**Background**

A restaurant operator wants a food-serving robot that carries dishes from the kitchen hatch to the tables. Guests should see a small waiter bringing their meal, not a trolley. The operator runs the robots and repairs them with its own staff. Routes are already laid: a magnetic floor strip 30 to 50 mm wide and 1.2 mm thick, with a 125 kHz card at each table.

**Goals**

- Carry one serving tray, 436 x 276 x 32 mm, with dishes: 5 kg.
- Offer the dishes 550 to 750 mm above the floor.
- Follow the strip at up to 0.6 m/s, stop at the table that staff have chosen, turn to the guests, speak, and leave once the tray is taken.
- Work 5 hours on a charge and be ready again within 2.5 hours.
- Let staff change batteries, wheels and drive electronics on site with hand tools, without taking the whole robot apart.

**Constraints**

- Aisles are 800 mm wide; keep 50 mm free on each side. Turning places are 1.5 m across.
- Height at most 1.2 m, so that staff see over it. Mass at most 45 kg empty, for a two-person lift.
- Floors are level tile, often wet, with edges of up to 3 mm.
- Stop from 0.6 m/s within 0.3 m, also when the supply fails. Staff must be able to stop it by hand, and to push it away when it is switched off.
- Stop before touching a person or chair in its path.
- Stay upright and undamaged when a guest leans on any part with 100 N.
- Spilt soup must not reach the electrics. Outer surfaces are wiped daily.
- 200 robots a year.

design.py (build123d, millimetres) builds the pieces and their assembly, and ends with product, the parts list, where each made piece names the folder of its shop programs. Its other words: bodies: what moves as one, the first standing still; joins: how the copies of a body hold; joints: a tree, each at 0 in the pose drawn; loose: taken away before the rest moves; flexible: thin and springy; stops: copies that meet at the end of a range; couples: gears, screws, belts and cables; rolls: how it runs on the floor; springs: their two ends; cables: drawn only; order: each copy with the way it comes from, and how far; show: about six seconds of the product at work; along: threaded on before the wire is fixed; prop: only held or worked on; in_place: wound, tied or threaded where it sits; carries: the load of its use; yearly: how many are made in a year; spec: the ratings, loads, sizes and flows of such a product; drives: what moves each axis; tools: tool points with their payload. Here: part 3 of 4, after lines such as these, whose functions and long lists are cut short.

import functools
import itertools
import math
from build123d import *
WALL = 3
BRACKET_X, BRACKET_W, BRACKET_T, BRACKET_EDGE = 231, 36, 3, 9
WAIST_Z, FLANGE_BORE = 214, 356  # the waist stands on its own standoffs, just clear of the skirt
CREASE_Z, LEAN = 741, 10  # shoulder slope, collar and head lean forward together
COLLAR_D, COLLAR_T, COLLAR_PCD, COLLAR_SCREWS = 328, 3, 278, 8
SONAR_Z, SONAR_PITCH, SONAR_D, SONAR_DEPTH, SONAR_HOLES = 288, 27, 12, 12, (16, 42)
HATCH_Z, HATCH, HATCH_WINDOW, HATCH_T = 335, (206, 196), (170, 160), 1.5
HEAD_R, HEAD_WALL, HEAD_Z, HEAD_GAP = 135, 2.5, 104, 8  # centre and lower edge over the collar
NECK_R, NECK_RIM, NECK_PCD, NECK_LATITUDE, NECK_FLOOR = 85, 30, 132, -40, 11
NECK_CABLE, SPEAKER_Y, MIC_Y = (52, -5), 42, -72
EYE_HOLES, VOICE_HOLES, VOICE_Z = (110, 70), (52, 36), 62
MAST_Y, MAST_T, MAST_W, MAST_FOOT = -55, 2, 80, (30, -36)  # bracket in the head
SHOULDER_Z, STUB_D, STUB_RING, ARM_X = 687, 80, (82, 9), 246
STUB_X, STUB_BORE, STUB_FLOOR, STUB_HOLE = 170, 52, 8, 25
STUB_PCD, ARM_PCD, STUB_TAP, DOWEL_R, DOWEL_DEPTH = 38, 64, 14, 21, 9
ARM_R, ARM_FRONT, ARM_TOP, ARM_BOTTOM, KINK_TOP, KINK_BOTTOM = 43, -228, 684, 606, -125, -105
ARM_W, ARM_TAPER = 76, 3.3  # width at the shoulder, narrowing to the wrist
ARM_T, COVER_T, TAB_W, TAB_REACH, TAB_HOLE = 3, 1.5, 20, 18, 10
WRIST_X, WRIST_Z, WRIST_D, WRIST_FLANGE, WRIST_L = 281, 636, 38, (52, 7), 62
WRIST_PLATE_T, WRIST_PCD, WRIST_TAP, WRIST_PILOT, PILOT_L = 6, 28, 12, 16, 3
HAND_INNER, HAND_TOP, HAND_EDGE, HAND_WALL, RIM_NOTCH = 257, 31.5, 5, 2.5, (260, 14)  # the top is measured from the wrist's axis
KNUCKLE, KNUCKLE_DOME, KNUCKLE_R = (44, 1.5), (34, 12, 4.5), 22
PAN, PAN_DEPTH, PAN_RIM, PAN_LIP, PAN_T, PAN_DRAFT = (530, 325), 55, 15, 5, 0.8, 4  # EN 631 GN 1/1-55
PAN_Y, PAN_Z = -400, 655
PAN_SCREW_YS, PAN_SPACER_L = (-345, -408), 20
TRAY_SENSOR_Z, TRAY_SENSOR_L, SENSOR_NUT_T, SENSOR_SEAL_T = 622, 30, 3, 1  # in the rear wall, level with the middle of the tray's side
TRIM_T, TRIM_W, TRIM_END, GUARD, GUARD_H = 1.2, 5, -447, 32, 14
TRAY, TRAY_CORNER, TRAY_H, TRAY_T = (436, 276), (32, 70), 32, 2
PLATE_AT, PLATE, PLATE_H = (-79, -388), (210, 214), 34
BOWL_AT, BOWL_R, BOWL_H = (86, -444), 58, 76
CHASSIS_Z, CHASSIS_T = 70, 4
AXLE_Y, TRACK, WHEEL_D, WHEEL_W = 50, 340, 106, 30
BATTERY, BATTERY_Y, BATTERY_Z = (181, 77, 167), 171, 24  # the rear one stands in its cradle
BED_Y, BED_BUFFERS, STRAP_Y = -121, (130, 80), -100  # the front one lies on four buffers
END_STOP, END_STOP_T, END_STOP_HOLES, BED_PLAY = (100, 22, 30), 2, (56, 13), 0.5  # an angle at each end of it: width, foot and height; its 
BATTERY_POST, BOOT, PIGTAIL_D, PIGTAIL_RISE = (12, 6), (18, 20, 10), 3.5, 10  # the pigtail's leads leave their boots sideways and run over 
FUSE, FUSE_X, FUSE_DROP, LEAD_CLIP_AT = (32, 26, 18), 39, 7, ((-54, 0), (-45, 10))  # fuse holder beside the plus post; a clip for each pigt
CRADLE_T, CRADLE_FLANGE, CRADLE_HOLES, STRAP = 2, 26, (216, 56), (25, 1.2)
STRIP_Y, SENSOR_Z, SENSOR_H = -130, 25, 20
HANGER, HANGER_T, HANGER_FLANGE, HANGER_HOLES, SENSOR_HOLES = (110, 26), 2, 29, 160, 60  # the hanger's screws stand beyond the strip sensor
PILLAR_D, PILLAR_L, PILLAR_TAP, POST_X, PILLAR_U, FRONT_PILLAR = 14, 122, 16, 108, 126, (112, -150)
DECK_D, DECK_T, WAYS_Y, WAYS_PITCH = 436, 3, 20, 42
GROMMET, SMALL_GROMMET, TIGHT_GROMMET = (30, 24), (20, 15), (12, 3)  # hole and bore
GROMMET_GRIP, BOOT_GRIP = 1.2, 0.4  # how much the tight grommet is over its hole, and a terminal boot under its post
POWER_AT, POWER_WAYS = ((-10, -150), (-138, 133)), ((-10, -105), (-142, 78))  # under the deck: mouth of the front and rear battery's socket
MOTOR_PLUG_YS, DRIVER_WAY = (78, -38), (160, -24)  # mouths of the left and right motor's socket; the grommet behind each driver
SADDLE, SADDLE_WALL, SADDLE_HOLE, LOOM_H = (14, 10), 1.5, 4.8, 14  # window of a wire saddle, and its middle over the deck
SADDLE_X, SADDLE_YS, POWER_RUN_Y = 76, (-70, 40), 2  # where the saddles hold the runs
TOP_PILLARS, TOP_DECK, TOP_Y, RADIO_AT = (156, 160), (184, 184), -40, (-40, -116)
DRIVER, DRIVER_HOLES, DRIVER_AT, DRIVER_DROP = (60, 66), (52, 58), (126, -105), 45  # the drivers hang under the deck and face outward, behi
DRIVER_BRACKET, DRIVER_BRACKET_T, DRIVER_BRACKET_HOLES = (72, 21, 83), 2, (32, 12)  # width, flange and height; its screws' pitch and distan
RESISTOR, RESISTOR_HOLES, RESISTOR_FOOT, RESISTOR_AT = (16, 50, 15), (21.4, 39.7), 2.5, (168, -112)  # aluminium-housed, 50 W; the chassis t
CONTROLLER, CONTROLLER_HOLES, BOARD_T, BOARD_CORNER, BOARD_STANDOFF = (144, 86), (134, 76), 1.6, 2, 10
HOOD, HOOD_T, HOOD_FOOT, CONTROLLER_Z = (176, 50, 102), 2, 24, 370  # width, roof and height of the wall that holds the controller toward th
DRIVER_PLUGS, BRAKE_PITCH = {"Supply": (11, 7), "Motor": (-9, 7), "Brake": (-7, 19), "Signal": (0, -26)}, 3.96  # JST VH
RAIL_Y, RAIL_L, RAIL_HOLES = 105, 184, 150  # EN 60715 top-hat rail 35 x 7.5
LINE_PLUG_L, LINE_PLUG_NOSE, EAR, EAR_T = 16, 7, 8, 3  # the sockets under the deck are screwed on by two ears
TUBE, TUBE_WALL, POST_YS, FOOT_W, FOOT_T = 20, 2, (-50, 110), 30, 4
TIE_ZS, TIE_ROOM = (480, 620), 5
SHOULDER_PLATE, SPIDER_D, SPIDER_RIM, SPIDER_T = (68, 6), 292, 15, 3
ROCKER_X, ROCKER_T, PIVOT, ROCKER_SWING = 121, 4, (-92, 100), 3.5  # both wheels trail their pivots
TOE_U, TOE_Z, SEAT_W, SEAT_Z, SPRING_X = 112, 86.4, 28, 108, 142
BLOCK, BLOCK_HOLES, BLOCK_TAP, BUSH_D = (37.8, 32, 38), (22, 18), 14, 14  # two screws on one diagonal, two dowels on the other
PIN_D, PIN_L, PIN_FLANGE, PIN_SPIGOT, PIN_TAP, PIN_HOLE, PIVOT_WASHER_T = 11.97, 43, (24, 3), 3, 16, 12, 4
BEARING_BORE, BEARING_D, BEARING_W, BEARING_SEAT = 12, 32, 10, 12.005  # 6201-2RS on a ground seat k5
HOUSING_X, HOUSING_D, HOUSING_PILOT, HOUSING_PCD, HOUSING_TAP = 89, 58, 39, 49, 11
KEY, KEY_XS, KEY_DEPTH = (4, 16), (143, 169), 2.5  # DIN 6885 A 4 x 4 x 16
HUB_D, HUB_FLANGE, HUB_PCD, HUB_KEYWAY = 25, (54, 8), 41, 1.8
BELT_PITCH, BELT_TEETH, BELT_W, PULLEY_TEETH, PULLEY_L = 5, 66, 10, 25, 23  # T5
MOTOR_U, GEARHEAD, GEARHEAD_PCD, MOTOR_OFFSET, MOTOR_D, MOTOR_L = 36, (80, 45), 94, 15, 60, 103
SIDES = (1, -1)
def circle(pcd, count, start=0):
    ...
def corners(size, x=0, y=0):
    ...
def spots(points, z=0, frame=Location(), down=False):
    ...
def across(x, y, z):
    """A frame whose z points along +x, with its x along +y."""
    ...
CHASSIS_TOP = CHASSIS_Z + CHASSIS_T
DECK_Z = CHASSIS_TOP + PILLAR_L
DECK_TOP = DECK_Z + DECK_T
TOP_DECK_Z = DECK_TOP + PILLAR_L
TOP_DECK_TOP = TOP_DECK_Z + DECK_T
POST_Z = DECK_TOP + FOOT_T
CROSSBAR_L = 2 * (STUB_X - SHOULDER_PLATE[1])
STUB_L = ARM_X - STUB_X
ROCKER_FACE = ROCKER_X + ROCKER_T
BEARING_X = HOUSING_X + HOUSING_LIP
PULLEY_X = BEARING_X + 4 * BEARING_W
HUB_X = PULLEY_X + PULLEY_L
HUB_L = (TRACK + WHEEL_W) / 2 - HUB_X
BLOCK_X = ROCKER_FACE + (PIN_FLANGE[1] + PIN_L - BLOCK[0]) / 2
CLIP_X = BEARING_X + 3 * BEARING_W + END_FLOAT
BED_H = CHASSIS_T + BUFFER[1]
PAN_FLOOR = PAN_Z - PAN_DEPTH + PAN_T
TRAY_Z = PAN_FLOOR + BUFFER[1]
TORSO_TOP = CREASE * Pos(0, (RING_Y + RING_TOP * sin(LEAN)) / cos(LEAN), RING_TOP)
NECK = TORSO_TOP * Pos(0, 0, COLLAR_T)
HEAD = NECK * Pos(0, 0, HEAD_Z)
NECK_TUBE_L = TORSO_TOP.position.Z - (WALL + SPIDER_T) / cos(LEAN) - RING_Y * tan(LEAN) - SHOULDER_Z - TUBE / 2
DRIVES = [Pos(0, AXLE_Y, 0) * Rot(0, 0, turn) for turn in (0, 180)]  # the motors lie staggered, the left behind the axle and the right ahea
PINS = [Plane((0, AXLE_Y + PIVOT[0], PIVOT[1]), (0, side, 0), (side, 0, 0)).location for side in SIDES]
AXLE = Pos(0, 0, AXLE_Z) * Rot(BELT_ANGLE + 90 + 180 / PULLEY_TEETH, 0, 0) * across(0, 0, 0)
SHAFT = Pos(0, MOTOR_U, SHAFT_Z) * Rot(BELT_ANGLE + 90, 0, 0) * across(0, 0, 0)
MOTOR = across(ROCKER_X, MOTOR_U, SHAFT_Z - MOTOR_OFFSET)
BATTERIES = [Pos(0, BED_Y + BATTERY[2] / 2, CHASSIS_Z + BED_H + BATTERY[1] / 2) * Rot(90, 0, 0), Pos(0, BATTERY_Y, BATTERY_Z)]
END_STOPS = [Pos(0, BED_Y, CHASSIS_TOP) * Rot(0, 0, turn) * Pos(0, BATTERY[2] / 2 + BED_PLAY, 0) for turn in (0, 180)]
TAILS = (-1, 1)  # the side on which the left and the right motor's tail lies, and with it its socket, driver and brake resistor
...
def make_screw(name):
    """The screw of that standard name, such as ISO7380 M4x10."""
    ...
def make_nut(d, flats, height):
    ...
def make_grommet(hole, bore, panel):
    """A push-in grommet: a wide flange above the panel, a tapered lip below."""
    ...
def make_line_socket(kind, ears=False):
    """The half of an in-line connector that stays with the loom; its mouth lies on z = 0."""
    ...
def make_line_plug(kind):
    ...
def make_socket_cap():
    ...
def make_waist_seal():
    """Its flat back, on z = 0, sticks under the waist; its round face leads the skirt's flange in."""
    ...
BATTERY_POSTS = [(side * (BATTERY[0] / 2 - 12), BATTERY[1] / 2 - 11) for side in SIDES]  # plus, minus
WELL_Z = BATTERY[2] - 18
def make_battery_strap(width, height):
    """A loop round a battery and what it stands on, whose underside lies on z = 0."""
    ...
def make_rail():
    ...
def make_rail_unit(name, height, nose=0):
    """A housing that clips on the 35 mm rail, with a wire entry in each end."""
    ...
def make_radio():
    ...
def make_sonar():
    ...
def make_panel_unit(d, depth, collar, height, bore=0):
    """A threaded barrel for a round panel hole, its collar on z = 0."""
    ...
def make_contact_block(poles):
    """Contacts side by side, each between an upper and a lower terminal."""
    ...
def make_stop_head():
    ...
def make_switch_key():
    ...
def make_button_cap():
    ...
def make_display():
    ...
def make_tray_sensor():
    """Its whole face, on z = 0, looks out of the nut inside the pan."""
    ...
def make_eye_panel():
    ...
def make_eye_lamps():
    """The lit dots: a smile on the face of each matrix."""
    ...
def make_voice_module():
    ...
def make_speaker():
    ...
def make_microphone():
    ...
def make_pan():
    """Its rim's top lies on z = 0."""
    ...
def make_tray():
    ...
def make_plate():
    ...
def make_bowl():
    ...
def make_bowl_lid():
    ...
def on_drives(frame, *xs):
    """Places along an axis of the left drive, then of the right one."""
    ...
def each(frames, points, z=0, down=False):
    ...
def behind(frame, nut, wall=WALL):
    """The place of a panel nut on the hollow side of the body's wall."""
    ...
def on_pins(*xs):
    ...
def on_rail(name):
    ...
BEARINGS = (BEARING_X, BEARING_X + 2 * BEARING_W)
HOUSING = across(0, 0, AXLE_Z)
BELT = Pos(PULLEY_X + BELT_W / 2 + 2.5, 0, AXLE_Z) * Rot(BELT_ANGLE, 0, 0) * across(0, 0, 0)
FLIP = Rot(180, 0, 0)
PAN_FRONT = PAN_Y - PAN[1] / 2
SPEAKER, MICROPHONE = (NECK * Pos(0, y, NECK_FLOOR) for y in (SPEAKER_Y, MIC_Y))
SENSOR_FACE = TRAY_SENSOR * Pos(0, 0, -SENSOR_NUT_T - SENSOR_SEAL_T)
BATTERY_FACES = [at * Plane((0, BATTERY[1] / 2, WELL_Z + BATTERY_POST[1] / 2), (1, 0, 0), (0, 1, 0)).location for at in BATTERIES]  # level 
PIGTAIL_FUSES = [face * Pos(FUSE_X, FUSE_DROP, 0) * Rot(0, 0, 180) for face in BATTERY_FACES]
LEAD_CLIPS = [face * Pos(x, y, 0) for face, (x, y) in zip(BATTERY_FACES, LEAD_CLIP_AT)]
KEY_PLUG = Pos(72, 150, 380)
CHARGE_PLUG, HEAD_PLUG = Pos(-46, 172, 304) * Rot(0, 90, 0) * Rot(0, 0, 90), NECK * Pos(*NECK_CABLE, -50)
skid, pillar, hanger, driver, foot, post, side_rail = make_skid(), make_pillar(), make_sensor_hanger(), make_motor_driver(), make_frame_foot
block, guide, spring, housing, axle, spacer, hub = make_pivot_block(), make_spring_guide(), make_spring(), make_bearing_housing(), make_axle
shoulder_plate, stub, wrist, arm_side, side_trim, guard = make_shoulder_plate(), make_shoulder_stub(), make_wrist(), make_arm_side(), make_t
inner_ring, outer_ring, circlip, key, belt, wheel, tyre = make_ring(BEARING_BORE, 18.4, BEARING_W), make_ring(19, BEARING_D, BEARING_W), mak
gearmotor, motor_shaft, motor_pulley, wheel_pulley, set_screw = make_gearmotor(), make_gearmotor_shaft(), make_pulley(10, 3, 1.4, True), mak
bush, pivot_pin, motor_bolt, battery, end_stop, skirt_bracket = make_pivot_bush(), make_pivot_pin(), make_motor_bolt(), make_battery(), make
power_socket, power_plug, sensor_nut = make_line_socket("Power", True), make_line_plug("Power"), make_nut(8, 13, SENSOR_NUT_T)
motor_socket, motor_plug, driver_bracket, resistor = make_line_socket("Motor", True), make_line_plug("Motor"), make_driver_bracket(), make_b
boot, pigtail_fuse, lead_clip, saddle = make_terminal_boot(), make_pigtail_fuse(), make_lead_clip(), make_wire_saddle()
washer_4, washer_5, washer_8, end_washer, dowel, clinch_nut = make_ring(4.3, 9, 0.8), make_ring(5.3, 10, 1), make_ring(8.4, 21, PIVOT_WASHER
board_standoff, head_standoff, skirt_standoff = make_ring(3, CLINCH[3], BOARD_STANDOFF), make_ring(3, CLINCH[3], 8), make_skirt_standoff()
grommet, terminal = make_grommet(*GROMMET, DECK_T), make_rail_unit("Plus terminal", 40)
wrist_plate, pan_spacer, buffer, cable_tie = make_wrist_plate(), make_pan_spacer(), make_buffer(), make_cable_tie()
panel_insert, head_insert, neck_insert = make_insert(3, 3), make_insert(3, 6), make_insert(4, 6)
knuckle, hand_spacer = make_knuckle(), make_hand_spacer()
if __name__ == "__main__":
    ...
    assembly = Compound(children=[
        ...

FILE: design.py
        *[at * make_screw("ISO7380 M4x8") for at in spots(SENSOR_SCREWS, SENSOR_Z + SENSOR_H + HANGER_T)],  # Sensor screw
        *[at * make_screw("ISO7380 M4x6") for at in spots(HANGER_SCREWS, CHASSIS_Z - HANGER_T, down=True)],  # Hanger screw
        Pos(0, BATTERY_Y, BATTERY_Z - CRADLE_T) * make_battery_cradle(),  # Battery cradle-1
        *[at * battery for at in BATTERIES],  # Battery
        *[at * boot for at in each(BATTERIES, BATTERY_POSTS, WELL_Z)],  # Terminal boot
        *[at * pigtail_fuse for at in PIGTAIL_FUSES],  # Pigtail fuse
        *[at * lead_clip for at in LEAD_CLIPS],  # Lead clip
        *[at * end_stop for at in END_STOPS],  # End stop
        *[at * make_screw("ISO7380 M4x6") for at in spots(END_STOP_SCREWS, CHASSIS_TOP + END_STOP_T)],  # End stop screw
        Pos(0, STRAP_Y, CHASSIS_Z) * make_battery_strap(BATTERY[0], BED_H + BATTERY[1]),  # Front battery strap-1
        Pos(0, BATTERY_Y, BATTERY_Z - CRADLE_T) * Rot(0, 0, 90) * make_battery_strap(BATTERY[1], CRADLE_T + BATTERY[2]),  # Battery strap-1
        *[at * power_socket for at in POWER_PLUGS],  # Power socket
        *[at * power_plug for at in POWER_PLUGS],  # Power plug
        *[at * motor_socket for at in MOTOR_PLUGS],  # Motor socket
        *[at * motor_plug for at in MOTOR_PLUGS],  # Motor plug
        *[at * make_screw("ISO7380 M3x6") for at in SOCKET_SEATS],  # Socket screw
        *[at * resistor for at in RESISTORS],  # Brake resistor
        *[at * make_screw("ISO7380 M3x6") for at in spots(RESISTOR_SCREWS, CHASSIS_TOP + RESISTOR_FOOT)],  # Resistor screw
        *[at * make_screw("ISO7380 M4x6") for at in spots(CRADLE_SCREWS, CHASSIS_Z - CRADLE_T, down=True)],  # Cradle screw
        Pos(0, AXLE_Y, 0) * make_rocker(1),  # Rocker-1
        Pos(0, AXLE_Y, 0) * make_rocker(-1),  # Right rocker-1
        *[at * housing for at in on_drives(HOUSING, HOUSING_X)],  # Bearing housing
        *[at * make_screw("ISO7380 M4x12") for at in each(on_drives(HOUSING, ROCKER_FACE), circle(HOUSING_PCD, 4, 45))],  # Housing screw
        *[at * outer_ring for at in on_drives(HOUSING, *BEARINGS)],  # Bearing outer ring
        *[at * inner_ring for at in on_drives(HOUSING, *BEARINGS)],  # Bearing inner ring
        *[at * circlip for at in on_drives(HOUSING, CLIP_X)],  # Circlip
        *[at * axle for at in on_drives(AXLE, BEARING_X)],  # Axle
        *[at * spacer for at in on_drives(AXLE, *[x + BEARING_W for x in BEARINGS])],  # Axle spacer
        *[at * key for at in on_drives(AXLE, *KEY_XS)],  # Axle key
        *[at * wheel_pulley for at in on_drives(AXLE, PULLEY_X)],  # Wheel pulley
        *[at * hub for at in on_drives(AXLE, HUB_X)],  # Wheel hub
        *[at * wheel for at in on_drives(AXLE, HUB_X)],  # Wheel
        *[at * tyre for at in on_drives(AXLE, HUB_X)],  # Tyre
        *[at * make_screw("ISO7380 M5x16") for at in each(on_drives(AXLE, HUB_X + HUB_FLANGE[1] + 8), circle(HUB_PCD, 4, 45))],  # Wheel screw
        *[at * end_washer for at in on_drives(AXLE, HUB_X + HUB_L)],  # Axle washer
        *[at * make_screw("ISO7380 M5x12") for at in on_drives(AXLE, HUB_X + HUB_L + 2)],  # Axle screw
        *[at * gearmotor for at in on_drives(MOTOR, 0)],  # Gearmotor
        *[at * motor_shaft for at in on_drives(SHAFT, ROCKER_X)],  # Gearmotor shaft
        *[at * washer_5 for at in each(on_drives(MOTOR, ROCKER_T), circle(GEARHEAD_PCD, 4, 45))],  # Motor washer
        *[at * motor_bolt for at in each(on_drives(MOTOR, ROCKER_T + 1), circle(GEARHEAD_PCD, 4, 45))],  # Motor screw
        *[at * motor_pulley for at in on_drives(SHAFT, PULLEY_X)],  # Motor pulley
        *[at * Rot(-90, 0, 0) * Pos(0, 0, 13) * set_screw for at in on_drives(SHAFT, PULLEY_X + PULLEY_L - 4.5)],  # Pulley set screw
        *[at * belt for at in on_drives(BELT, 0)],  # Belt
        *[at * block for at in spots(BLOCKS, CHASSIS_TOP)],  # Pivot block
        *[at * end * bush for at in PINS for end in (Pos(0, 0, BLOCK_X) * FLIP, Pos(0, 0, BLOCK_X + BLOCK[0]))],  # Pivot bush
        *[at * pivot_pin for at in on_pins(ROCKER_FACE)],  # Pivot pin
        *[at * washer_8 for at in on_pins(ROCKER_X - PIVOT_WASHER_T)],  # Pivot washer
        *[at * FLIP * make_screw("ISO4762 M8x16") for at in on_pins(ROCKER_X - PIVOT_WASHER_T)],  # Pivot screw
        *[at * end_washer for at in on_pins(ROCKER_FACE + PIN_L)],  # Pivot end washer
        *[at * make_screw("ISO7380 M5x12") for at in on_pins(ROCKER_FACE + PIN_L + 2)],  # Pivot end screw
        *[at * make_screw("ISO7380 M6x16") for at in spots(PIVOT_SCREWS, CHASSIS_Z, down=True)],  # Block screw
        *[at * spring for at in spots(GUIDES, SEAT_Z)],  # Spring
        *[at * guide for at in spots(GUIDES, CHASSIS_TOP)],  # Spring guide
        *[at * make_screw("ISO7380 M5x12") for at in spots(GUIDES, CHASSIS_Z, down=True)],  # Guide screw
        *[at * pillar for at in spots(FRAME_PILLARS + FRONT_PILLARS, CHASSIS_TOP) + spots(UPPER_PILLARS, DECK_TOP)],  # Pillar

        *[at * make_screw("ISO7380 M6x16") for at in spots(FRAME_PILLARS + FRONT_PILLARS, CHASSIS_Z, down=True) + spots(UPPER_PILLARS, DECK_Z, down=True)],  # Pillar foot screw
        *[at * make_screw("ISO7380 M6x16") for at in spots(FRONT_PILLARS, DECK_TOP) + spots(FRONT_DECK_SCREWS, TOP_DECK_TOP) + spots(HOOD_SCREWS, TOP_DECK_TOP + HOOD_T)],  # Deck screw
        Pos(0, 0, DECK_Z) * make_middle_deck(),  # Middle deck-1
        Pos(0, 0, TOP_DECK_Z) * make_top_deck(),  # Top deck-1
        *[at * grommet for at in spots(DECK_WAYS, DECK_Z) + spots([NECK_CABLE], frame=TORSO_TOP)],  # Grommet
        *[at * clinch_nut for at in spots(SKIRT_SCREWS + RAIL_SCREWS, DECK_Z, down=True) + spots(DRIVER_BRACKET_SCREWS, DECK_Z - DRIVER_BRACKET_T, down=True)],  # Clinch nut
        *[Pos(x, y, DECK_TOP) * Rot(0, 0, turn) * saddle for (x, y), turn in SADDLES.items()],  # Wire saddle
        *[at * driver_bracket for at in DRIVER_BRACKETS],  # Driver bracket
        *[at * board_standoff for at in each(DRIVERS, corners(DRIVER_HOLES), -BOARD_STANDOFF) + HOOD_STANDOFFS],  # Board standoff
        *[at * driver for at in DRIVERS],  # Motor driver
        MAIN_BOARD * make_controller(),  # Controller-1
        *[at * make_screw("ISO7380 M3x6") for at in each(DRIVERS, corners(DRIVER_HOLES), BOARD_T) + each([MAIN_BOARD], corners(CONTROLLER_HOLES), BOARD_T)],  # Board screw
        Location() * make_drip_hood(),  # Drip hood-1
        *[at * make_screw("ISO7380 M4x8") for at in spots(RAIL_SCREWS, DECK_TOP + 1) + spots(BRACKET_SCREWS, CHASSIS_TOP + BRACKET_T) + spots(DRIVER_BRACKET_SCREWS, DECK_TOP)],  # Deck fitting screw
        Pos(*RADIO_AT, TOP_DECK_TOP) * make_radio(),  # Radio-1
        Pos(0, RAIL_Y, DECK_TOP) * make_rail(),  # Rail-1
        on_rail("Charge fuse") * make_rail_unit("Charge fuse", 40, 14),  # Charge fuse-1
        on_rail("Charge diode") * make_rail_unit("Charge diode", 44),  # Charge diode-1
        on_rail("Fuse holder") * make_rail_unit("Fuse holder", 40, 14),  # Fuse holder-1
        on_rail("Breaker") * make_rail_unit("Breaker", 45, 18),  # Breaker-1
        on_rail("Relay") * make_rail_unit("Relay", 32, 34),  # Relay-1
        on_rail("Converter") * make_rail_unit("Converter", 36, 14),  # Converter-1
        *[on_rail(name) * terminal for name in ("Plus terminal", "Minus terminal")],  # Terminal
        *[Pos(side * POST_X, 0, DECK_TOP) * foot for side in SIDES],  # Frame foot
        *[Pos(side * POST_X, y, POST_Z) * post for side in SIDES for y in POST_YS],  # Post
        *[Pos(side * POST_X, POST_YS[0] - TUBE / 2, SHOULDER_Z - TUBE) * Rot(-90, 0, 0) * side_rail for side in SIDES],  # Side rail
        across(-CROSSBAR_L / 2, 0, SHOULDER_Z) * make_tube(CROSSBAR_L),  # Crossbar-1
        Pos(0, 0, SHOULDER_Z + TUBE / 2) * make_tube(NECK_TUBE_L, LEAN),  # Neck tube-1
        TORSO_TOP * Pos(0, 0, -WALL - SPIDER_T) * make_neck_spider(),  # Neck spider-1
        *[at * shoulder_plate for at in SHOULDERS],  # Shoulder plate
        *[at * make_screw("ISO7380 M6x20") for at in spots(FRAME_PILLARS, POST_Z)],  # Frame screw
        *[Pos(POST_X, POST_YS[1], z) * cable_tie for z in TIE_ZS],  # Cable tie
        *[at * skirt_standoff for at in spots(SKIRT_SCREWS, DECK_TOP)],  # Skirt standoff
        *[at * skirt_bracket for at in BRACKETS],  # Skirt bracket
        Location() * make_skirt(-1),  # Skirt-1
        Location() * make_skirt(1),  # Rear skirt-1
        *[at * make_screw("ISO7380 M4x8") for at in CHEEK_SEATS],  # Cheek screw
        Location() * make_waist(),  # Waist-1
        Pos(0, 0, WAIST_Z) * make_waist_seal(),  # Waist seal-1
        *[at * washer_4 for at in spots(SKIRT_SCREWS, WAIST_Z + WALL)],  # Skirt washer
        *[at * make_screw("ISO7380 M4x12") for at in spots(SKIRT_SCREWS, WAIST_Z + WALL + 0.8)],  # Skirt screw
        Location() * make_lap_band(),  # Lap band-1
        SONAR * make_sonar_holder(),  # Sonar holder-1
        SONAR * make_sonar(),  # Sonar-1
        *[at * make_screw("TAPPING 2.2x6.5") for at in spots(corners(SONAR_HOLES), -SONAR_DEPTH - BOARD_T, SONAR, True)],  # Sonar screw
        *[at * panel_insert for at in HATCH_INSERTS],  # Panel insert
        HATCH_AT * make_rear_panel(),  # Rear panel-1
        *[HATCH_AT * at * Pos(0, 0, HATCH_T) * make_screw("ISO7380 M3x6") for at in HATCH_SEATS],  # Panel screw
        SOCKET_AT * make_panel_unit(20, 12, 24, 2.5, 15),  # Charge socket-1
        SOCKET_AT * Pos(0, 0, 2.5) * make_socket_cap(),  # Charge socket cap-1
        behind(SOCKET_AT, 27, HATCH_T) * make_nut(20, 23, 3),  # Charge socket nut-1
        CHARGE_PLUG * make_line_socket("Charge lead"),  # Charge lead socket-1
        CHARGE_PLUG * make_line_plug("Charge lead"),  # Charge lead plug-1
        Location() * make_torso(),  # Torso-1
        *[at * make_screw("TAPPING 3.5x9.5") for at in BAND_SEATS],  # Band screw
        TRAY_LEAD_AT * Pos(0, 0, -WALL) * make_grommet(TIGHT_GROMMET[0] + GROMMET_GRIP, TIGHT_GROMMET[1], WALL),  # Torso grommet-1
        PROXIMITY * make_panel_unit(18, 45, 21, 2),  # Proximity sensor-1
        behind(PROXIMITY, 28) * make_nut(18, 24, 4),  # Proximity sensor nut-1
        KEY_AT * make_panel_unit(22, 13, 29.5, 11, 16),  # Key switch-1
        KEY_AT * make_switch_key(),  # Key-1
        behind(KEY_AT, 29) * make_ring(22, 29, 6),  # Key switch nut-1
        KEY_AT * make_contact_block(3),  # Key switch contacts-1
        KEY_PLUG * make_line_socket("Key lead"),  # Key lead socket-1
        KEY_PLUG * make_line_plug("Key lead"),  # Key lead plug-1
        STOP_AT * make_panel_unit(22, 13, 29.5, 15, 18.3),  # Stop button-1
        STOP_AT * make_stop_head(),  # Stop button head-1
        behind(STOP_AT, 29) * make_ring(22, 29, 6),  # Stop button nut-1
        STOP_AT * make_contact_block(2),  # Stop button contacts-1
        BUTTON_AT * make_panel_unit(19, 30, 22, 2.5, 14),  # Table button-1
        BUTTON_AT * make_button_cap(),  # Table button cap-1
        behind(BUTTON_AT, 26) * make_nut(19, 22, 3),  # Table button nut-1
        DISPLAY_AT * make_display(),  # Display-1
        *[at * stub for at in SHOULDERS],  # Shoulder stub
        *[at * dowel for at in each(SHOULDERS, [STUB_DOWEL], -SHOULDER_PLATE[1]) + each(SHOULDERS, [ARM_DOWEL], STUB_L - DOWEL_DEPTH) + spots(PIVOT_DOWELS, CHASSIS_Z)],  # Dowel
        *[at * make_screw("ISO4762 M6x16") for at in each(SHOULDERS, circle(STUB_PCD, 4, 45), STUB_FLOOR)],  # Stub screw
        Location() * make_arm_plate(1),  # Left arm plate-1
        Location() * make_arm_plate(-1),  # Right arm plate-1
        *[Plane((side * WRIST_X, ARM_FRONT + WRIST_PLATE_T / 2, WRIST_Z), (side, 0, 0), (0, -side, 0)).location * wrist_plate for side in SIDES],  # Wrist plate
        *[at * make_screw("ISO4762 M5x12") for at in each(SHOULDERS, circle(ARM_PCD, 4, 45), STUB_L + ARM_T)],  # Arm screw
        Location() * make_arm_cover(1),  # Left arm cover-1
        Location() * make_arm_cover(-1),  # Right arm cover-1
        *[Pos(side * (ARM_X + ARM_W), 0, 0) * Rot(0, 0, -side * ARM_TAPER) * across(-side * COVER_T / 2, 0, 0) * arm_side for side in SIDES],  # Arm side
        *[at * make_screw("ISO7380 M3x6") for side in SIDES for at in arm_tabs(side)],  # Cover screw
        *[at * wrist for at in WRISTS],  # Wrist
        *[at * make_screw("ISO4762 M4x16") for at in each(WRISTS, circle(WRIST_PCD, 4, 45), -WRIST_PLATE_T, True)],  # Wrist screw
        Location() * make_hand(1),  # Left hand-1
        Location() * make_hand(-1),  # Right hand-1
        *[at * Pos(0, 0, -HAND_WALL) * FLIP * hand_spacer for at in KNUCKLES],  # Hand spacer
        *[at * knuckle for at in KNUCKLES],  # Knuckle
        *[at * Pos(0, 0, KNUCKLE_DOME[2]) * make_screw("ISO10642 M4x30") for at in KNUCKLES],  # Hand screw
        *[at * Pos(0, 0, PAN_T) * pan_spacer for at in PAN_SEATS],  # Pan spacer
        SENSOR_FACE * make_tray_sensor(),  # Tray sensor-1
        *[at * sensor_nut for at in (SENSOR_FACE, TRAY_SENSOR * Pos(0, 0, PAN_T))],  # Tray sensor nut
        TRAY_SENSOR * FLIP * make_ring(8, 13, SENSOR_SEAL_T),  # Tray sensor seal-1
        Pos(0, PAN_Y, PAN_Z) * make_pan(),  # Pan-1
        *[at * FLIP * make_screw("ISO7380 M6x10") for at in PAN_SEATS],  # Pan screw
        *[at * buffer for at in spots(BUFFERS, PAN_FLOOR) + spots(corners(BED_BUFFERS, 0, BED_Y), CHASSIS_TOP) + spots(SKIRT_PADS, DECK_TOP)],  # Buffer
        across(0, PAN_FRONT, PAN_Z) * make_trim(FRONT_TRIM_L),  # Front trim-1
        *[Pos(side * PAN[0] / 2, TRIM_END - SIDE_TRIM_L / 2, PAN_Z) * Rot(0, 0, side * 90) * across(0, 0, 0) * side_trim for side in SIDES],  # Side trim
        *[Pos(side * PAN[0] / 2, PAN_FRONT, PAN_Z) * Rot(0, 0, 45 + side * 45) * guard for side in SIDES],  # Corner guard
        TORSO_TOP * make_collar(),  # Collar-1
        *[at * make_screw("ISO10642 M3x10") for at in spots(circle(COLLAR_PCD, COLLAR_SCREWS), frame=NECK)],  # Collar screw
        HEAD_PLUG * make_line_socket("Head"),  # Head socket-1
        HEAD_PLUG * make_line_plug("Head"),  # Head plug-1
        NECK * make_neck(),  # Neck-1
        *[at * neck_insert for at in spots(circle(NECK_PCD, 4, 45), 0, NECK, True) + spots(MAST_SCREWS, NECK_FLOOR, NECK)],  # Neck insert
        *[at * make_screw("ISO7380 M4x8") for at in spots(circle(NECK_PCD, 4, 45), 0, TORSO_TOP, True) + spots(MAST_SCREWS, NECK_FLOOR + MAST_T, NECK)],  # Neck screw
        *[HEAD * at * Pos(0, 0, -HEAD_WALL) * head_insert for at in HEAD_SEATS],  # Head insert
        NECK * make_head_bracket(),  # Head bracket-1
        *[at * head_standoff for at in spots(corners(EYE_HOLES), -8, EYES) + spots(corners(VOICE_HOLES), -8, VOICE)],  # Head standoff
        EYES * make_eye_panel(),  # Eye panel-1
        EYES * make_eye_lamps(),  # Eye lamps-1
        VOICE * make_voice_module(),  # Voice module-1
        *[at * make_screw("ISO7380 M3x6") for at in spots(corners(EYE_HOLES), BOARD_T, EYES) + spots(corners(VOICE_HOLES), BOARD_T, VOICE)],  # Head board screw
        SPEAKER * make_speaker(),  # Speaker-1
        MICROPHONE * make_microphone(),  # Microphone-1
        HEAD * make_head_front(),  # Head front-1
        HEAD * make_visor(),  # Visor-1
        HEAD * make_head_hoop(),  # Head hoop-1
        HEAD * make_head_back(),  # Head back-1
        *[HEAD * at * make_screw("ISO7380 M3x8") for at in HEAD_SEATS],  # Head screw
        HEAD * CROWN * make_screw("TAPPING 2.9x9.5"),  # Crown screw-1
        Pos(0, PAN_Y, TRAY_Z) * make_tray(),  # Tray-1
        Pos(*PLATE_AT, TRAY_Z + TRAY_T) * make_plate(),  # Plate-1
        Pos(*BOWL_AT, TRAY_Z + TRAY_T) * make_bowl(),  # Bowl-1
        Pos(*BOWL_AT, TRAY_Z + TRAY_T + BOWL_H) * make_bowl_lid(),  # Bowl lid-1
    ])


# ======== Product
SILVER, STEEL, BLACK = "#b9bec4 paint", "zinc steel", "black plastic"
BRIGHT = {"material": "stainless steel", "finish": "stainless steel"}
UP, DOWN, FRONT, BACK = [0, 0, 1], [0, 0, -1], [0, -1, 0], [0, 1, 0]
SHEET, MILD, BAR = "aluminium 5052-H32", "mild steel S235", "aluminium 6061-T6"


def made(material, finish, *names, **words):
    return {name: {"folder": name.lower().replace(" ", "_"), "material": material, "finish": finish, **words} for name in names}


def standard(size, *names, **words):
    return {name: {"bought": size, **words} for name in names}


def unit(what, parts):
    """A bought unit; parts gives material, finish, grams and further words for each of its pieces."""
    return {name: {"bought": what, "material": material, "finish": finish, "grams": grams, **dict(*words)} for name, (material, finish, grams, *words) in parts.items()}


PITCH = {3: 0.5, 4: 0.7, 5: 0.8, 6: 1, 8: 1.25}


def thread(d, start, end, male=False, pitch=None, points=((0, 0),)):
    return [{"male": male, "d": d, "pitch": pitch or PITCH[d], "from": [x, y, start], "to": [x, y, end]} for x, y in points]


def barrel(d, length, pitch=1):
    return {"threads": thread(d, -0.5, -length, True, pitch)}


def ring_nut(d, height, pitch=1):
    return {"threads": thread(d, 0, height, pitch=pitch)}


def copies(name, first, last=None):
    return [f"{name}-{k}" for k in range(first, (last or first) + 1)]


def sided(k, *names):
    """The copies on the left (k = 0) or right side; a name may come with their number a side."""
    counted = [name if isinstance(name, tuple) else (name, 1) for name in names]
    return [copy for name, count in counted for copy in copies(name, k * count + 1, (k + 1) * count)]


def xyz(point):
    return [round(value, 4) for value in (point.position if isinstance(point, Location) else Vector(point))]


def axis_of(frame, sign=1):
    return xyz(Plane(frame).z_dir * sign)


def put(names, way=None, travel=40):
    return {"put": [names] if isinstance(names, str) else names, **({"from": way, "travel": travel} if way else {})}


def put_at(name, frames, sign=1, travel=20, first=1):
    """One step a copy, each along its own axis."""
    return [put(f"{name}-{first + k}", axis_of(frame, sign), travel) for k, frame in enumerate(frames)]


def group(name, *steps):
    return {"group": name, "steps": list(steps)}


def drive_order(k, side):
    out, inward, dowels = [SIDES[k], 0, 0], [-SIDES[k], 0, 0], copies("Dowel", 2 * k + 5, 2 * k + 6)
    bearings = [[f"Bearing {ring} ring-{2 * k + n}" for ring in ("inner", "outer")] for n in (1, 2)]
    return [
        group(f"{side} spindle", put(sided(k, "Axle")), put(bearings[0], out, 100), put(f"Axle spacer-{2 * k + 1}", out, 100), put(bearings[1], out, 100)),
        group(f"{side} hub", put(sided(k, "Wheel hub")), put(sided(k, "Wheel", "Tyre"), out), put(sided(k, ("Wheel screw", 4)), out)),
        group(f"{side} pivot", put(sided(k, "Pivot block")), put(f"Pivot bush-{2 * k + 1}", inward), put(f"Pivot bush-{2 * k + 2}", out), put(dowels, DOWN)),
        group(f"{side} drive", put(sided(k, "Bearing housing")), put(f"@{side} spindle", out, 50), put(sided(k, "Circlip"), out, 80), put(f"Axle spacer-{2 * k + 2}", out, 80),
              put(ROCKERS[k], out, 80), put(sided(k, ("Housing screw", 4)), out), put(sided(k, ("Axle key", 2)), xyz(Plane(DRIVES[k] * AXLE).x_dir), 10), put(sided(k, "Wheel pulley"), out, 70),
              put(sided(k, "Gearmotor", "Gearmotor shaft"), inward, 80), put(sided(k, "Motor pulley"), out), put(sided(k, "Pulley set screw"), xyz(Plane(DRIVES[k] * SHAFT).y_dir), 20),
              {"put": sided(k, "Belt"), "in_place": "wound"},  # the belt is endless, and slides on together with both pulleys
              put(sided(k, ("Motor washer", 4)), out), put(sided(k, ("Motor screw", 4)), out),
              put(f"@{side} hub", out), put(sided(k, "Axle washer"), out), put(sided(k, "Axle screw"), out),
              put(sided(k, "Pivot pin"), out), put(sided(k, "Pivot washer"), inward), put(sided(k, "Pivot screw"), inward),
              put(f"@{side} pivot", out, 70), put(sided(k, "Pivot end washer"), out), put(sided(k, "Pivot end screw"), out)),
        put(f"@{side} drive", UP, 200), put(sided(k, ("Block screw", 2)), DOWN),
        put(sided(k, "Spring"), UP, 50), put(sided(k, "Spring guide"), UP, 90), put(sided(k, "Guide screw"), DOWN),
    ]


def bracket_nuts(k):
    return copies("Clinch nut", 2 * k + 7, 2 * k + 8)


def battery_order(k, name, way, travel):
    """A battery gets its pigtail on the bench, and slides in with it."""
    return [group(name, put(sided(k, "Battery")), put(sided(k, ("Terminal boot", 2)), axis_of(BATTERIES[k])), put(sided(k, "Pigtail fuse", "Lead clip"), axis_of(BATTERY_FACES[k]))), put(f"@{name}", way, travel)]


def arm_order(k, side):
    out, name, inward = [SIDES[k], 0, 0], side.capitalize(), axis_of(PAN_SEATS[2 * k], -1)
    return [
        put(sided(k, "Shoulder stub"), out, 60), put(sided(k, ("Stub screw", 4)), out, 90), put(f"Dowel-{k + 3}", out),
        group(f"{side} arm", put(f"{name} arm plate-1"), put(sided(k, "Wrist plate"), FRONT), put(sided(k, "Wrist"), FRONT), put(sided(k, ("Wrist screw", 4)), BACK)),
        put(f"@{side} arm", out), put(sided(k, ("Arm screw", 4)), out),
        group(f"{side} cover", put(f"{name} arm cover-1"), put(sided(k, "Arm side"), out)),
        put(f"@{side} cover", out, 90), *put_at("Cover screw", arm_tabs(SIDES[k]), first=5 * k + 1),
        put(f"{name} hand-1", FRONT, 130), put(sided(k, "Hand spacer"), inward), put(sided(k, "Knuckle"), axis_of(KNUCKLES[k])), put(sided(k, "Hand screw"), axis_of(KNUCKLES[k])),
        put(sided(k, ("Pan spacer", 2)), inward),
    ]


def tail(frame, reach=20):
    """A cable's end at the frame, and the point that it runs to along the frame's z."""
    return [frame.position, (frame * Pos(0, 0, reach)).position]


def entry(name, end, shift=0, reach=24, lift=0):
    """The front (end -1) or rear wire entry of a unit on the rail."""
    return tail(on_rail(name) * Pos(shift, end * 34, 26 + lift) * Rot(-90 * end, 0, 0), reach)


def plug(name, y=None, z=None, shift=0):
    """From a plug of the controller backward as far as y, sagging so that drips fall off; then up or down to z."""
    start, out = tail(MAIN_BOARD * Pos(*CONTROLLER_PLUGS[name], 7.5) * Pos(shift, 0, 0), 16)
    sagging = [Vector(out.X, y, out.Z - 8)] if y else []
    return [start, out, *sagging, *([Vector(out.X, y or out.Y, z)] if z else [])]


def over_hood(name, y):
    """From a plug of the upper row round the roof, and forward as far as y."""
    points = plug(name, RISE_Y, OVER_HOOD)
    return [*points, Vector(points[0].X, y, OVER_HOOD)]


def line_end(frame, end, x=0, reach=16, y=0):
    """A lead's end in the socket (end -1) or the plug of an in-line connector."""
    return tail(frame * Pos(x, y, LINE_PLUG_L - LINE_PLUG_NOSE) if end > 0 else frame * Pos(x, y, -LINE_PLUG_L) * FLIP, reach)


def driver_plug(k, name, shift, reach):
    return tail(DRIVERS[k] * Pos(*DRIVER_PLUGS[name], 7.5 if name == "Signal" else 12) * Pos(shift, 0, 0), reach)


def pigtail(k, plus_way, minus_way):
    """The front (k = 0) or rear battery's leads: plus post to fuse, fuse to plug, and minus post to plug."""
    plus, minus = ([(BATTERY_FACES[k] * Pos(x, 0, z)).position for z in (y - BATTERY[1] / 2, PIGTAIL_RISE)] for x, y in BATTERY_POSTS)
    inlet, outlet = (tail(PIGTAIL_FUSES[k] * across(end * FUSE[0] / 2, FUSE_DROP, PIGTAIL_RISE), end * 14) for end in (-1, 1))
    clip = [(LEAD_CLIPS[k] * Pos(x, 0, PIGTAIL_RISE)).position for x in (30, -24)]
    return [lead(PIGTAIL_D, "red", plus, [], inlet[:1]),
            lead(PIGTAIL_D, "red", outlet, [*clip, *plus_way] if k else plus_way, line_end(POWER_PLUGS[k], 1, 4, 28)),
            lead(PIGTAIL_D, "black", minus, minus_way if k else [clip[0], *minus_way], line_end(POWER_PLUGS[k], 1, -4, 26))]


def from_battery(k, pole, layer):
    """From a battery's socket up through the grommet behind it, and on through the saddles as their upper (layer 1) or lower lead."""
    (x, y), z, start = POWER_WAYS[k], LOOM_Z + 2 * layer, line_end(POWER_PLUGS[k], -1, 4 * pole)[0]
    rise = Vector(start.X + (x - start.X) / 2, y + 4 * layer * (1 if k else -1), start.Z)
    run = [(x, POWER_RUN_Y, z), (24 - SADDLE_X, POWER_RUN_Y, z)] if k else [(x, SADDLE_YS[0] + 20, z)]
    return [start, rise, Vector(rise.X, rise.Y, z), *[Vector(point) for point in run]]


def motor_leads(k, d, colour, pole, way):
    """From a motor's end cap in a slack loop to its plug; way is given for the middle of the two leads."""
    start = tail(DRIVES[k] * MOTOR * Pos(0, 0, -GEARHEAD[1] - MOTOR_L) * FLIP * Pos(0, 4 * pole, 0), 46 + 3 * pole)
    out = 3 * pole * TAILS[k]
    return lead(d, colour, start, [(x + out, y - out, z) for x, y, z in way], line_end(MOTOR_PLUGS[k], 1, -3 * pole, 28 + 3 * pole), f"{NAMES[k]} rocker")


def from_motor(k, pole, top):
    """From a motor's socket up through the grommet behind it."""
    start = line_end(MOTOR_PLUGS[k], -1, -3 * pole)[0]
    return [start, Vector(start.X, WAYS_Y, start.Z), Vector(start.X, WAYS_Y, top)]


def to_driver(k, column, layer, start, lane, name, shift, reach):
    """A lead's place in the bundle that runs from x = start out through a saddle and down a grommet; then forward at the height lane to a plug of the driver. Given from the plug."""
    side, y, z = TAILS[k], DRIVER_WAY[1] + BUNDLE_PITCH * column, LOOM_Z + BUNDLE_PITCH * layer / 2
    x, end = side * (DRIVER_WAY[0] + BUNDLE_PITCH * layer / 2), driver_plug(k, name, shift, reach)
    return [*end, Vector(end[1].X, end[1].Y + reach, lane), Vector(x, y, lane), Vector(x, y, z), Vector(side * start, y, z)]


def rising(points, z):
    """The way, and on from its last point straight up or down to z."""
    return [*points, Vector(points[-1].X, points[-1].Y, z)]


def driver_leads(k):
    """A driver's supply, signal and motor leads, and its brake loop: driver, relay, key switch, driver, resistor, driver."""
    side, name, pins = TAILS[k], NAMES[k].capitalize(), [(n - 1.5) * BRAKE_PITCH for n in range(4)]
    return [
        lead(2.5, "red", to_driver(k, 0, -1, 24, 167, "Supply", -2, 21 + 3 * side), [(side * 24, 20, LOOM_Z)], entry("Relay", -1, 7 * side, 20)),
        lead(2.5, "black", rising(to_driver(k, 0, 1, 30, 162, "Supply", 2, 21 - 3 * side), 250 + 4 * k), [(22 + 5 * k, 30, 250 + 4 * k), (62 + 3 * k, 56, 250 + 4 * k)], entry("Minus terminal", -1, 3 * k - 1, 17, 2)),
        lead(3, "grey", rising(to_driver(k, 1, 1, 56, 130, "Signal", 0, 24), OVER_RAIL + 8), [], plug(f"{name} driver", z=OVER_RAIL + 8)),
        lead(4, "black", to_driver(k, 1, -1, 39, 150, "Motor", 0, 28), [], from_motor(k, -1, LOOM_Z + 6)),
        lead(2, "blue", to_driver(k, -1, -1, 14, 184, "Brake", pins[0], 16 + 2 * side), [(side * 14, 24, LOOM_Z)], entry("Relay", -1, 3 * side, 24)),
        lead(2, "blue", entry("Relay", 1, 8, 14 + 26 * k, 3 - 6 * k), [(52 + 4 * k, 170 + 8 * k, 306)], line_end(KEY_PLUG, -1, 6 * k, 24, 3)),
        lead(2, "blue", rising(to_driver(k, -1, 1, 19, 180, "Brake", pins[1], 16 - 2 * side), 312), [(70 + 6 * k, 100, 312)], line_end(KEY_PLUG, -1, 6 * k, 40, -3)),
        *[lead(2, "white", driver_plug(k, "Brake", pins[n], 37 + (2 * n - 5) * 2 * side), [], tail(RESISTORS[k] * Pos((2 * n - 5) * 3, -RESISTOR[1] / 2, RESISTOR[2] / 2) * Rot(90, 0, 0), 22)) for n in (2, 3)],
    ]


def key_leads(pole, d, colour):
    """Both leads of one of the key switch's contacts, from its plug."""
    ends = [rear_of(KEY_AT, 45, -10 * pole, -14 * k, 29 - 5 * k) for k in SIDES]
    return [lead(d, colour, line_end(KEY_PLUG, 1, 6 * pole, y=3 * k), [(end[1].X, end[1].Y, 470)], end) for k, end in zip(SIDES, ends)]


def rear_of(frame, depth, x=0, y=0, reach=24):
    return tail(frame * Pos(x, y, -depth) * FLIP, reach)


def up_post(shift, start):
    """Up the inner side of the left rear post, through its ties, and in a slack loop to the head's socket."""
    x, y = POST_X - (TUBE + TIE_ROOM) / 2, POST_YS[1] + shift
    return [(x, y, start), (x, y, 660), (x - 24, y - 30, 660), (x - 30, y - 36, 560 - shift), (x - 42 + shift, 44, 560 - shift), (x - 42 + shift, 44, 716)]


def through_neck(x, reach=110):
    return line_end(HEAD_PLUG, 1, x, reach)


def lead(d, colour, start, way, end, body="chassis"):
    """A cable in straight runs and round bends; its start is fast to body."""
    points = [Vector(point) for point in (*start, *way, *reversed(end))]
    runs = [b - a for a, b in zip(points, points[1:])]
    through = [(points[0], runs[0])]
    for corner, before, after in zip(points[1:], runs, runs[1:]):
        reach = min(5 * d, 0.48 * before.length, 0.48 * after.length)
        through += [(corner - before.normalized() * reach, before), (corner + after.normalized() * reach, after)]
    through.append((points[-1], runs[-1]))
    return {"d": d, "finish": f"{colour} rubber", "through": [[body if k < 2 else "chassis", xyz(point), xyz(run.normalized())] for k, (point, run) in enumerate(through)]}


UNDER_DECK, LOOM_Z, OVER_RAIL, OVER_HOOD, RISE_Y, UNDER_CHASSIS, BUNDLE_PITCH = DECK_Z - 12, DECK_TOP + LOOM_H, 296, 440, 116, CHASSIS_Z - 10, 4.2  # cable runs
MOTOR_LOOPS = [[(-73, 115, 180)], [(73, -20, 174), (73, -75, 182)]]

CASTOR_NAME, MOTOR_NAME = "swivel castor 70 high, non-marking 50 mm wheel, four M6 holes, 40 kg", "DC gear motor 24 V 25 W, 80 mm spur gearhead 20:1, 150 rpm, with encoder"
NAMES, ROCKERS = ("left", "right"), ("Rocker-1", "Right rocker-1")
RAIL_COPIES = ["Charge fuse-1", "Charge diode-1", "Fuse holder-1", "Breaker-1", "Relay-1", "Converter-1", *copies("Terminal", 1, 2)]

product = {
    "name": "Tray-carrying restaurant robot",
    "yearly": 200,
    "pieces": {
        **made("ABS", "#6e0f24 paint", "Skirt", "Rear skirt"), **made("ABS", SILVER, "Waist", "Torso", "Head front", "Head back", "Left hand", "Right hand"), **made("acrylic", "#5a0612 clear", "Visor"),
        **made("PA12", SILVER, "Neck"), **made("PA12", BLACK, "Sonar holder", "Corner guard"), **made("PVC", BLACK, "Front trim", "Side trim"),
        **made(SHEET, SILVER, "Collar", "Rear panel", "Left arm cover", "Right arm cover", "Arm side"),
        **made(SHEET, "aluminium", "Middle deck", "Top deck", "Drip hood", "Driver bracket", "Sensor hanger", "Head bracket", "Head hoop", "Lap band"),
        **made(MILD, SILVER, "Left arm plate", "Right arm plate", "Wrist plate"), **made(MILD, STEEL, "Rocker", "Right rocker", "Battery cradle", "End stop", "Skirt bracket"),
        **made(MILD, "dark grey paint", "Chassis", "Frame foot", "Post", "Side rail", "Crossbar", "Neck tube", "Neck spider", "Shoulder plate"),
        **made(BAR, SILVER, "Shoulder stub", "Wrist", "Knuckle"), **made(BAR, "aluminium", "Bearing housing", "Wheel hub", "Pivot block", "Hand spacer"),
        **made("free-cutting steel 11SMnPb30", STEEL, "Pillar", "Spring guide"), **made("free-cutting steel 11SMnPb30", "blackened steel", "Axle spacer"), **made("steel C45", "blackened steel", "Axle", "Pivot pin"),
        **made("acetal (POM)", "white plastic", "Skid"), **made("spring steel", "blackened steel", "Spring"), **made("FR4", "green plastic", "Controller", "Motor driver"),
        **standard("ISO7380 M3x6", "Panel screw", "Cover screw", **BRIGHT), **standard("ISO7380 M3x8", "Head screw", **BRIGHT), **standard("ISO10642 M3x10", "Collar screw", **BRIGHT),
        **standard("ISO10642 M4x30", "Hand screw", **BRIGHT), **standard("ISO7380 M6x10", "Pan screw", **BRIGHT), **standard("ISO7380 M3x6", "Board screw", "Head board screw", "Socket screw", "Resistor screw"),
        **standard("ISO7380 M4x8", "Sensor screw", "Deck fitting screw", "Neck screw"), **standard("ISO7380 M4x8", "Cheek screw", **BRIGHT),
        **standard("ISO7380 M4x12", "Housing screw", "Skirt screw"), **standard("ISO4762 M4x16", "Wrist screw"), **standard("ISO4026 M4x8", "Pulley set screw"),
        **standard("ISO7380 M4x6", "Cradle screw", "Hanger screw", "End stop screw"), **standard("ISO7380 M5x12", "Axle screw", "Pivot end screw", "Guide screw"), **standard("ISO7380 M5x16", "Wheel screw"),
        **standard("ISO4762 M5x12", "Arm screw"), **standard("ISO4017 M5x16", "Motor screw"), **standard("ISO4762 M6x16", "Stub screw"), **standard("ISO4762 M8x16", "Pivot screw"),
        **standard("ISO7380 M6x10", "Castor screw"), **standard("ISO7380 M6x16", "Block screw", "Pillar foot screw", "Deck screw"), **standard("ISO7380 M6x20", "Frame screw"),
        **standard("ISO7380 M5x6", "Anti-tip screw"), **standard("ISO4762 M8x25", "Skid screw"),
        **standard("TAPPING 2.2x6.5", "Sonar screw"), **standard("TAPPING 2.9x9.5", "Crown screw"), **standard("TAPPING 3.5x9.5", "Band screw"),
        **standard("ISO7089 M4", "Skirt washer"), **standard("ISO7089 M5", "Motor washer"),
        **standard("INSERT M3x3", "Panel insert"), **standard("INSERT M3x6", "Head insert"), **standard("INSERT M4x6", "Neck insert"),
        **standard("CLINCH M4", "Clinch nut"), **standard("STANDOFF M3x10", "Board standoff"), **standard("STANDOFF M3x8", "Head standoff"),
        **standard("ISO2338 5x12", "Dowel"), **standard("BEARING 6201", "Bearing inner ring", "Bearing outer ring"),
        **unit("thick washer DIN 7349 M5, 15 x 2, zinc steel", dict.fromkeys(("Axle washer", "Pivot end washer"), ("steel", STEEL, 2.4))),
        **unit("thick washer DIN 7349 M8, 21 x 4, zinc steel", {"Pivot washer": ("steel", STEEL, 9)}),
        **unit("parallel key DIN6885 A 4 x 4 x 16", {"Axle key": ("steel", "steel", 1.9)}),
        **unit("bore circlip DIN 472 32 x 1.2", {"Circlip": ("spring steel", "blackened steel", 2.2, {"flexible": True})}),
        **unit("flanged plain bush 12 x 14 x 12, flange 20, plastic", {"Pivot bush": ("plastic", "grey plastic", 1)}),
        **unit("brass hexagon spacer M4, 15 long, with stud", {"Skirt standoff": ("brass", "brass", 5, {"threads": thread(4, 0, -8, True) + thread(4, WAIST_Z - DECK_TOP, 2)})}),
        **unit("push-in rubber grommet for a 30 mm hole, bore 24, 3 mm panel", {"Grommet": ("rubber", "black rubber", 3)}),
        **unit("push-in rubber grommet for a 20 mm hole, bore 15, 4 mm panel", {"Chassis grommet": ("rubber", "black rubber", 1.9)}),
        **unit("push-in split sealing grommet for a 12 mm hole and a 3 mm lead, 3 mm panel", {"Torso grommet": ("rubber EPDM", "black rubber", 1.2)}),
        **unit("self-adhesive half-round seal 7 x 3, soft closed-cell EPDM foam with a slip skin, 1225 long", {"Waist seal": ("foam", "black rubber", 4)}),
        **unit("snap-in nylon wire saddle, window 14 x 10, for a 4.8 hole in a 3 mm panel", {"Wire saddle": ("nylon", "white plastic", 0.8, {"flexible": True})}),
        **unit("self-adhesive nylon clip for a 3.5 mm lead", {"Lead clip": ("nylon", "white plastic", 0.7)}),
        **unit("push-on rubber insulating boot for a 12 mm post", {"Terminal boot": ("rubber EPDM", "black rubber", 3)}),
        **unit("nylon cable tie 3.6 x 140", {"Cable tie": ("nylon", BLACK, 0.6, {"flexible": True})}),
        **unit(CASTOR_NAME, {"Castor plate": ("steel", STEEL, 86), "Castor fork": ("steel", STEEL, 93), "Castor wheel": ("rubber", "grey rubber", 33)}),
        **unit("fixed castor 67 high, non-marking 50 mm wheel, four M5 holes, 40 kg", {"Anti-tip fork": ("steel", STEEL, 82), "Anti-tip wheel": ("rubber", "grey rubber", 33)}),
        **unit(MOTOR_NAME, {"Gearmotor": ("steel", "dark grey paint", 1870, {"threads": thread(5, 0, -12, points=circle(GEARHEAD_PCD, 4, 45))}), "Gearmotor shaft": ("steel", "steel", 30)}),
        **unit("timing pulley T5, 25 teeth, 10 mm belt, bore 10, keyway", {"Motor pulley": ("aluminium", "aluminium", 55, {"threads": [{"male": False, "d": 4, "pitch": 0.7, "from": [0, 14, PULLEY_L - 4.5], "to": [0, 5, PULLEY_L - 4.5]}]})}),
        **unit("timing pulley T5, 25 teeth, 10 mm belt, bore 12, keyway", {"Wheel pulley": ("aluminium", "aluminium", 53)}),
        **unit("timing belt T5, 10 wide, endless, 330 long, 66 teeth", {"Belt": ("rubber", "black rubber", 7.9, {"flexible": True})}),
        **unit("drive wheel 106 x 30, polyurethane tread on an aluminium centre, 80 kg", {"Wheel": ("aluminium", "aluminium", 190), "Tyre": ("polyurethane", "dark grey rubber", 95)}),
        **unit("LiFePO4 battery 12.8 V 22 Ah with BMS protection and thermistor", {"Battery": ("plastic", BLACK, 2900)}),
        **unit("hook-and-loop battery strap 25 wide", dict.fromkeys(("Battery strap", "Front battery strap"), ("fabric", "black fabric", 18, {"flexible": True}))),
        **unit("keyed connector pair XT60, socket with screw ears, 2 poles, 30 A", dict.fromkeys(("Power socket", "Power plug"), ("nylon", "yellow plastic", 4))),
        **unit("latching connector pair, 4.2 mm pitch, socket with screw ears, 6 poles, 9 A", dict.fromkeys(("Motor socket", "Motor plug"), ("nylon", "white plastic", 3.5))),
        **unit("latching in-line connector pair, 5.7 mm pitch, 6 poles, 23 A", dict.fromkeys(("Key lead socket", "Key lead plug"), ("nylon", BLACK, 6))),
        **unit("sealed in-line blade fuse holder with fuse 20 A, 58 V", {"Pigtail fuse": ("plastic", BLACK, 18)}),
        **unit("aluminium-housed wirewound resistor 3.9 ohm 50 W, sealed, with two flying leads", {"Brake resistor": ("aluminium", "aluminium", 32)}),
        **unit("keyed in-line connector pair MR60, 3 poles, 30 A", dict.fromkeys(("Charge lead socket", "Charge lead plug"), ("nylon", "yellow plastic", 4.5))),
        **unit("latching in-line connector pair, 4.2 mm pitch, 6 poles, 9 A", dict.fromkeys(("Head socket", "Head plug"), ("nylon", "white plastic", 3))),
        **unit("magnetic guide sensor, 16 points, 24 V 1.5 W, 5 V outputs", {"Strip sensor": ("aluminium", "black paint", 150, {"threads": thread(4, 0, -8, points=circle(SENSOR_HOLES, 2))})}),
        **unit("RFID floor card reader 125 kHz, 5 V 0.5 W", {"Card reader": ("plastic", BLACK, 110, {"threads": thread(4, 0, -8, points=circle(SENSOR_HOLES, 2))})}),
        **unit("top-hat rail EN 60715 35 x 7.5, 184 long", {"Rail": ("steel", STEEL, 65)}),
        **unit("rail fuse holder with fuse 10 x 38, 15 A", {"Fuse holder": ("plastic", "light grey plastic", 65)}),
        **unit("rail fuse holder with fuse 10 x 38, 8 A", {"Charge fuse": ("plastic", "light grey plastic", 65)}),
        **unit("rail blocking diode module, Schottky, 60 V 10 A", {"Charge diode": ("plastic", "dark grey plastic", 60)}),
        **unit("rail circuit breaker DC 10 A", {"Breaker": ("plastic", "white plastic", 110)}),
        **unit("rail relay, coil 24 V 0.9 W, 3 changeover contacts 10 A", {"Relay": ("plastic", "blue plastic", 90)}),
        **unit("rail DC converter 24 V to 5 V 3 A", {"Converter": ("plastic", "dark grey plastic", 120)}),
        **unit("rail distribution terminal block 32 A", {"Terminal": ("plastic", "grey plastic", 70)}),
        **unit("radio remote receiver 2.4 GHz, 5 V 0.3 W", {"Radio": ("plastic", BLACK, 25)}),
        **unit("ultrasonic range sensor module 5 V 0.1 W, 0.03 to 4 m", {"Sonar": ("plastic", BLACK, 9)}),
        **unit("infrared proximity sensor M18, range adjustable to 0.8 m, beam 15 degrees, 5 V 0.1 W", {"Proximity sensor": ("plastic", BLACK, 30, barrel(18, 45)), "Proximity sensor nut": ("plastic", BLACK, 1, ring_nut(18, 4))}),
        **unit("photoelectric tray sensor M8, sealed IP67, range 50 mm, 5 V 0.1 W", {"Tray sensor": ("stainless steel", "stainless steel", 9, {"threads": thread(8, 0, TRAY_SENSOR_L, True, 1)}),
                                                                                     "Tray sensor nut": ("stainless steel", "stainless steel", 2.2, ring_nut(8, SENSOR_NUT_T))}),
        **unit("sealing washer 8 x 13 x 1, food-grade silicone", {"Tray sensor seal": ("silicone rubber", "white rubber", 0.1)}),
        **unit("round charging socket GX20, 3 female poles, 10 A", {"Charge socket": ("zinc", "chrome", 17, barrel(20, 12)), "Charge socket nut": ("brass", "chrome", 3, ring_nut(20, 3))}),
        **unit("rubber dust cap for a GX20 socket", {"Charge socket cap": ("rubber", "black rubber", 2.8)}),
        **unit("panel key switch 22 mm, 3 positions, maintained, 1 NO + 2 NC, 10 A", {"Key switch": ("zinc", "chrome", 35, barrel(22, 13, 1.5)), "Key": ("brass", "chrome", 15),
                                                                              "Key switch nut": ("plastic", BLACK, 2, ring_nut(22, 6, 1.5)), "Key switch contacts": ("plastic", "dark grey plastic", 42)}),
        **unit("latching emergency stop, 40 mm mushroom for a 22 mm hole, 2 NC, 10 A", {"Stop button": ("plastic", BLACK, 12, barrel(22, 13, 1.5)), "Stop button head": ("plastic", "red plastic", 14),
                                                                               "Stop button nut": ("plastic", BLACK, 2, ring_nut(22, 6, 1.5)), "Stop button contacts": ("plastic", "dark grey plastic", 30)}),
        **unit("panel push button 19 mm, momentary, flush, blue LED, 5 A", {"Table button": ("stainless steel", "stainless steel", 18, barrel(19, 30)), "Table button cap": ("plastic", "blue plastic", 2),
                                                                           "Table button nut": ("brass", "chrome", 3, ring_nut(19, 3))}),
        **unit("snap-in red LED number display 5 V 0.3 W", {"Display": ("plastic", "#500808 plastic", 20)}),
        **unit("red LED matrix eye panel, two 8 x 8, 5 V 2 W", {"Eye panel": ("plastic", BLACK, 75), "Eye lamps": ("plastic", "#ff2010 plastic", 0.1)}),
        **unit("voice recognition and playback module 5 V 2 W", {"Voice module": ("FR4", "blue plastic", 18)}),
        **unit("speaker 57 x 17, 4 ohm, 1 W", {"Speaker": ("steel", STEEL, 40)}),
        **unit("electret microphone 9.7 x 6.7", {"Microphone": ("aluminium", "aluminium", 0.8)}),
        **unit("stainless hexagon spacer M6, 20 long, with stud", {"Pan spacer": ("stainless steel", "stainless steel", 13, {"threads": thread(6, 0, 12) + thread(6, PAN_SPACER_L, PAN_SPACER_L + 10, True)})}),
        **unit("self-adhesive polyurethane rubber buffer 22 x 10", {"Buffer": ("rubber", "black rubber", 4)}),
        # The maker drills the pan's five holes in a jig
        **unit("Gastronorm pan GN 1/1-55, EN 631, stainless", {"Pan": ("stainless steel 304", "polished stainless steel", 1450)}),
        **unit("serving tray 436 x 276", {"Tray": ("PP", "#3b2326 plastic", 260)}),
        **unit("compartment plate", {"Plate": ("melamine", "white plastic", 230, {"prop": True})}),
        **unit("soup bowl", {"Bowl": ("porcelain", "white plastic", 240, {"prop": True})}),
        **unit("soup bowl lid", {"Bowl lid": ("porcelain", "white plastic", 100, {"prop": True})}),
    },
    "bodies": {
        "chassis": ["Chassis-1"],
        **{f"{side} rocker": [ROCKERS[k]] + sided(k, "Bearing housing", ("Housing screw", 4), ("Bearing outer ring", 2), "Circlip", "Gearmotor", ("Motor washer", 4), ("Motor screw", 4), "Belt",
                                                  "Pivot pin", "Pivot washer", "Pivot screw", "Pivot end washer", "Pivot end screw")
           for k, side in enumerate(NAMES)},
        **{f"{side} wheel": sided(k, "Axle", ("Bearing inner ring", 2), ("Axle spacer", 2), ("Axle key", 2), "Wheel pulley", "Wheel hub", "Wheel", "Tyre", ("Wheel screw", 4), "Axle washer", "Axle screw")
           for k, side in enumerate(NAMES)},
        **{f"{side} motor shaft": sided(k, "Gearmotor shaft", "Motor pulley", "Pulley set screw") for k, side in enumerate(NAMES)},
        **{f"{side} castor {part}": sided(k, f"Castor {part}") for k, side in enumerate(NAMES) for part in ("fork", "wheel")},
        **{f"anti-tip wheel {n}": copies("Anti-tip wheel", n) for n in range(1, len(ANTI_TIPS) + 1)},
        "stop head": ["Stop button head-1"], "key": ["Key-1"], "button cap": ["Table button cap-1"],
        "tray": ["Tray-1", "Plate-1", "Bowl-1", "Bowl lid-1"],
    },
    "joins": [
        # The frame and the wrist plates are MIG welded in jigs, the arm covers are TIG welded and ground.
        # The screws of axles, wheels, pulleys, motors, housings, pivots, spring guides, skids, arms and pan go in with medium threadlocker, which is no join here
        *[[f"Post-{n}", f"{piece}-{(n + 1) // 2}", "weld"] for n in range(1, 5) for piece in ("Frame foot", "Side rail")],
        *[[copy, "Crossbar-1", "weld"] for copy in (*copies("Side rail", 1, 2), *copies("Shoulder plate", 1, 2), "Neck tube-1")], ["Neck spider-1", "Neck tube-1", "weld"],
        ["Wrist plate-1", "Left arm plate-1", "weld"], ["Wrist plate-2", "Right arm plate-1", "weld"], ["Arm side-1", "Left arm cover-1", "weld"], ["Arm side-2", "Right arm cover-1", "weld"],
        *[[f"Bearing inner ring-{n}", f"Axle-{(n + 1) // 2}", "press"] for n in range(1, 5)],
        *[[f"Pivot bush-{n}", f"Pivot block-{(n + 1) // 2}", "press"] for n in range(1, 5)],
        # The dowels, m6 in H7, only clock their parts and are set with retaining compound; the knurled inserts are melted in
        *[[f"Dowel-{n}", seat, "press"] for n, seat in enumerate((*copies("Shoulder plate", 1, 2), *copies("Shoulder stub", 1, 2), *["Pivot block-1"] * 2, *["Pivot block-2"] * 2), 1)],
        *[[copy, seat, "press"] for names, seat in (
            (copies("Clinch nut", 1, 6), "Middle deck-1"), (copies("Board standoff", 9, 12), "Drip hood-1"),
            *[(bracket_nuts(k) + sided(k, ("Board standoff", 4)), f"Driver bracket-{k + 1}") for k in (0, 1)], *[(sided(k, ("Terminal boot", 2)), f"Battery-{k + 1}") for k in (0, 1)],
            (copies("Head standoff", 1, 8), "Head bracket-1"), (copies("Neck insert", 1, 6) + copies("Head insert", 1, 4), "Neck-1"), (copies("Panel insert", 1, 4), "Waist-1")) for copy in names],
        *[[copy, "Rail-1", "snap"] for copy in RAIL_COPIES], *[[copy, "Middle deck-1", "snap"] for copy in copies("Wire saddle", 1, len(SADDLES))],
        *[[copy, f"Battery-{k + 1}", "glue"] for k in (0, 1) for copy in sided(k, "Pigtail fuse", "Lead clip")], ["Waist seal-1", "Waist-1", "glue"],
        *[[strap, held, "tie"] for strap, pair in (("Front battery strap-1", ("Battery-1", "Chassis-1")), ("Battery strap-1", ("Battery-2", "Battery cradle-1"))) for held in pair],
        *[[copy, seat, "glue"] for first, last, seat in ((7, 10, "Chassis-1"), (11, 16, "Middle deck-1")) for copy in copies("Buffer", first, last)],
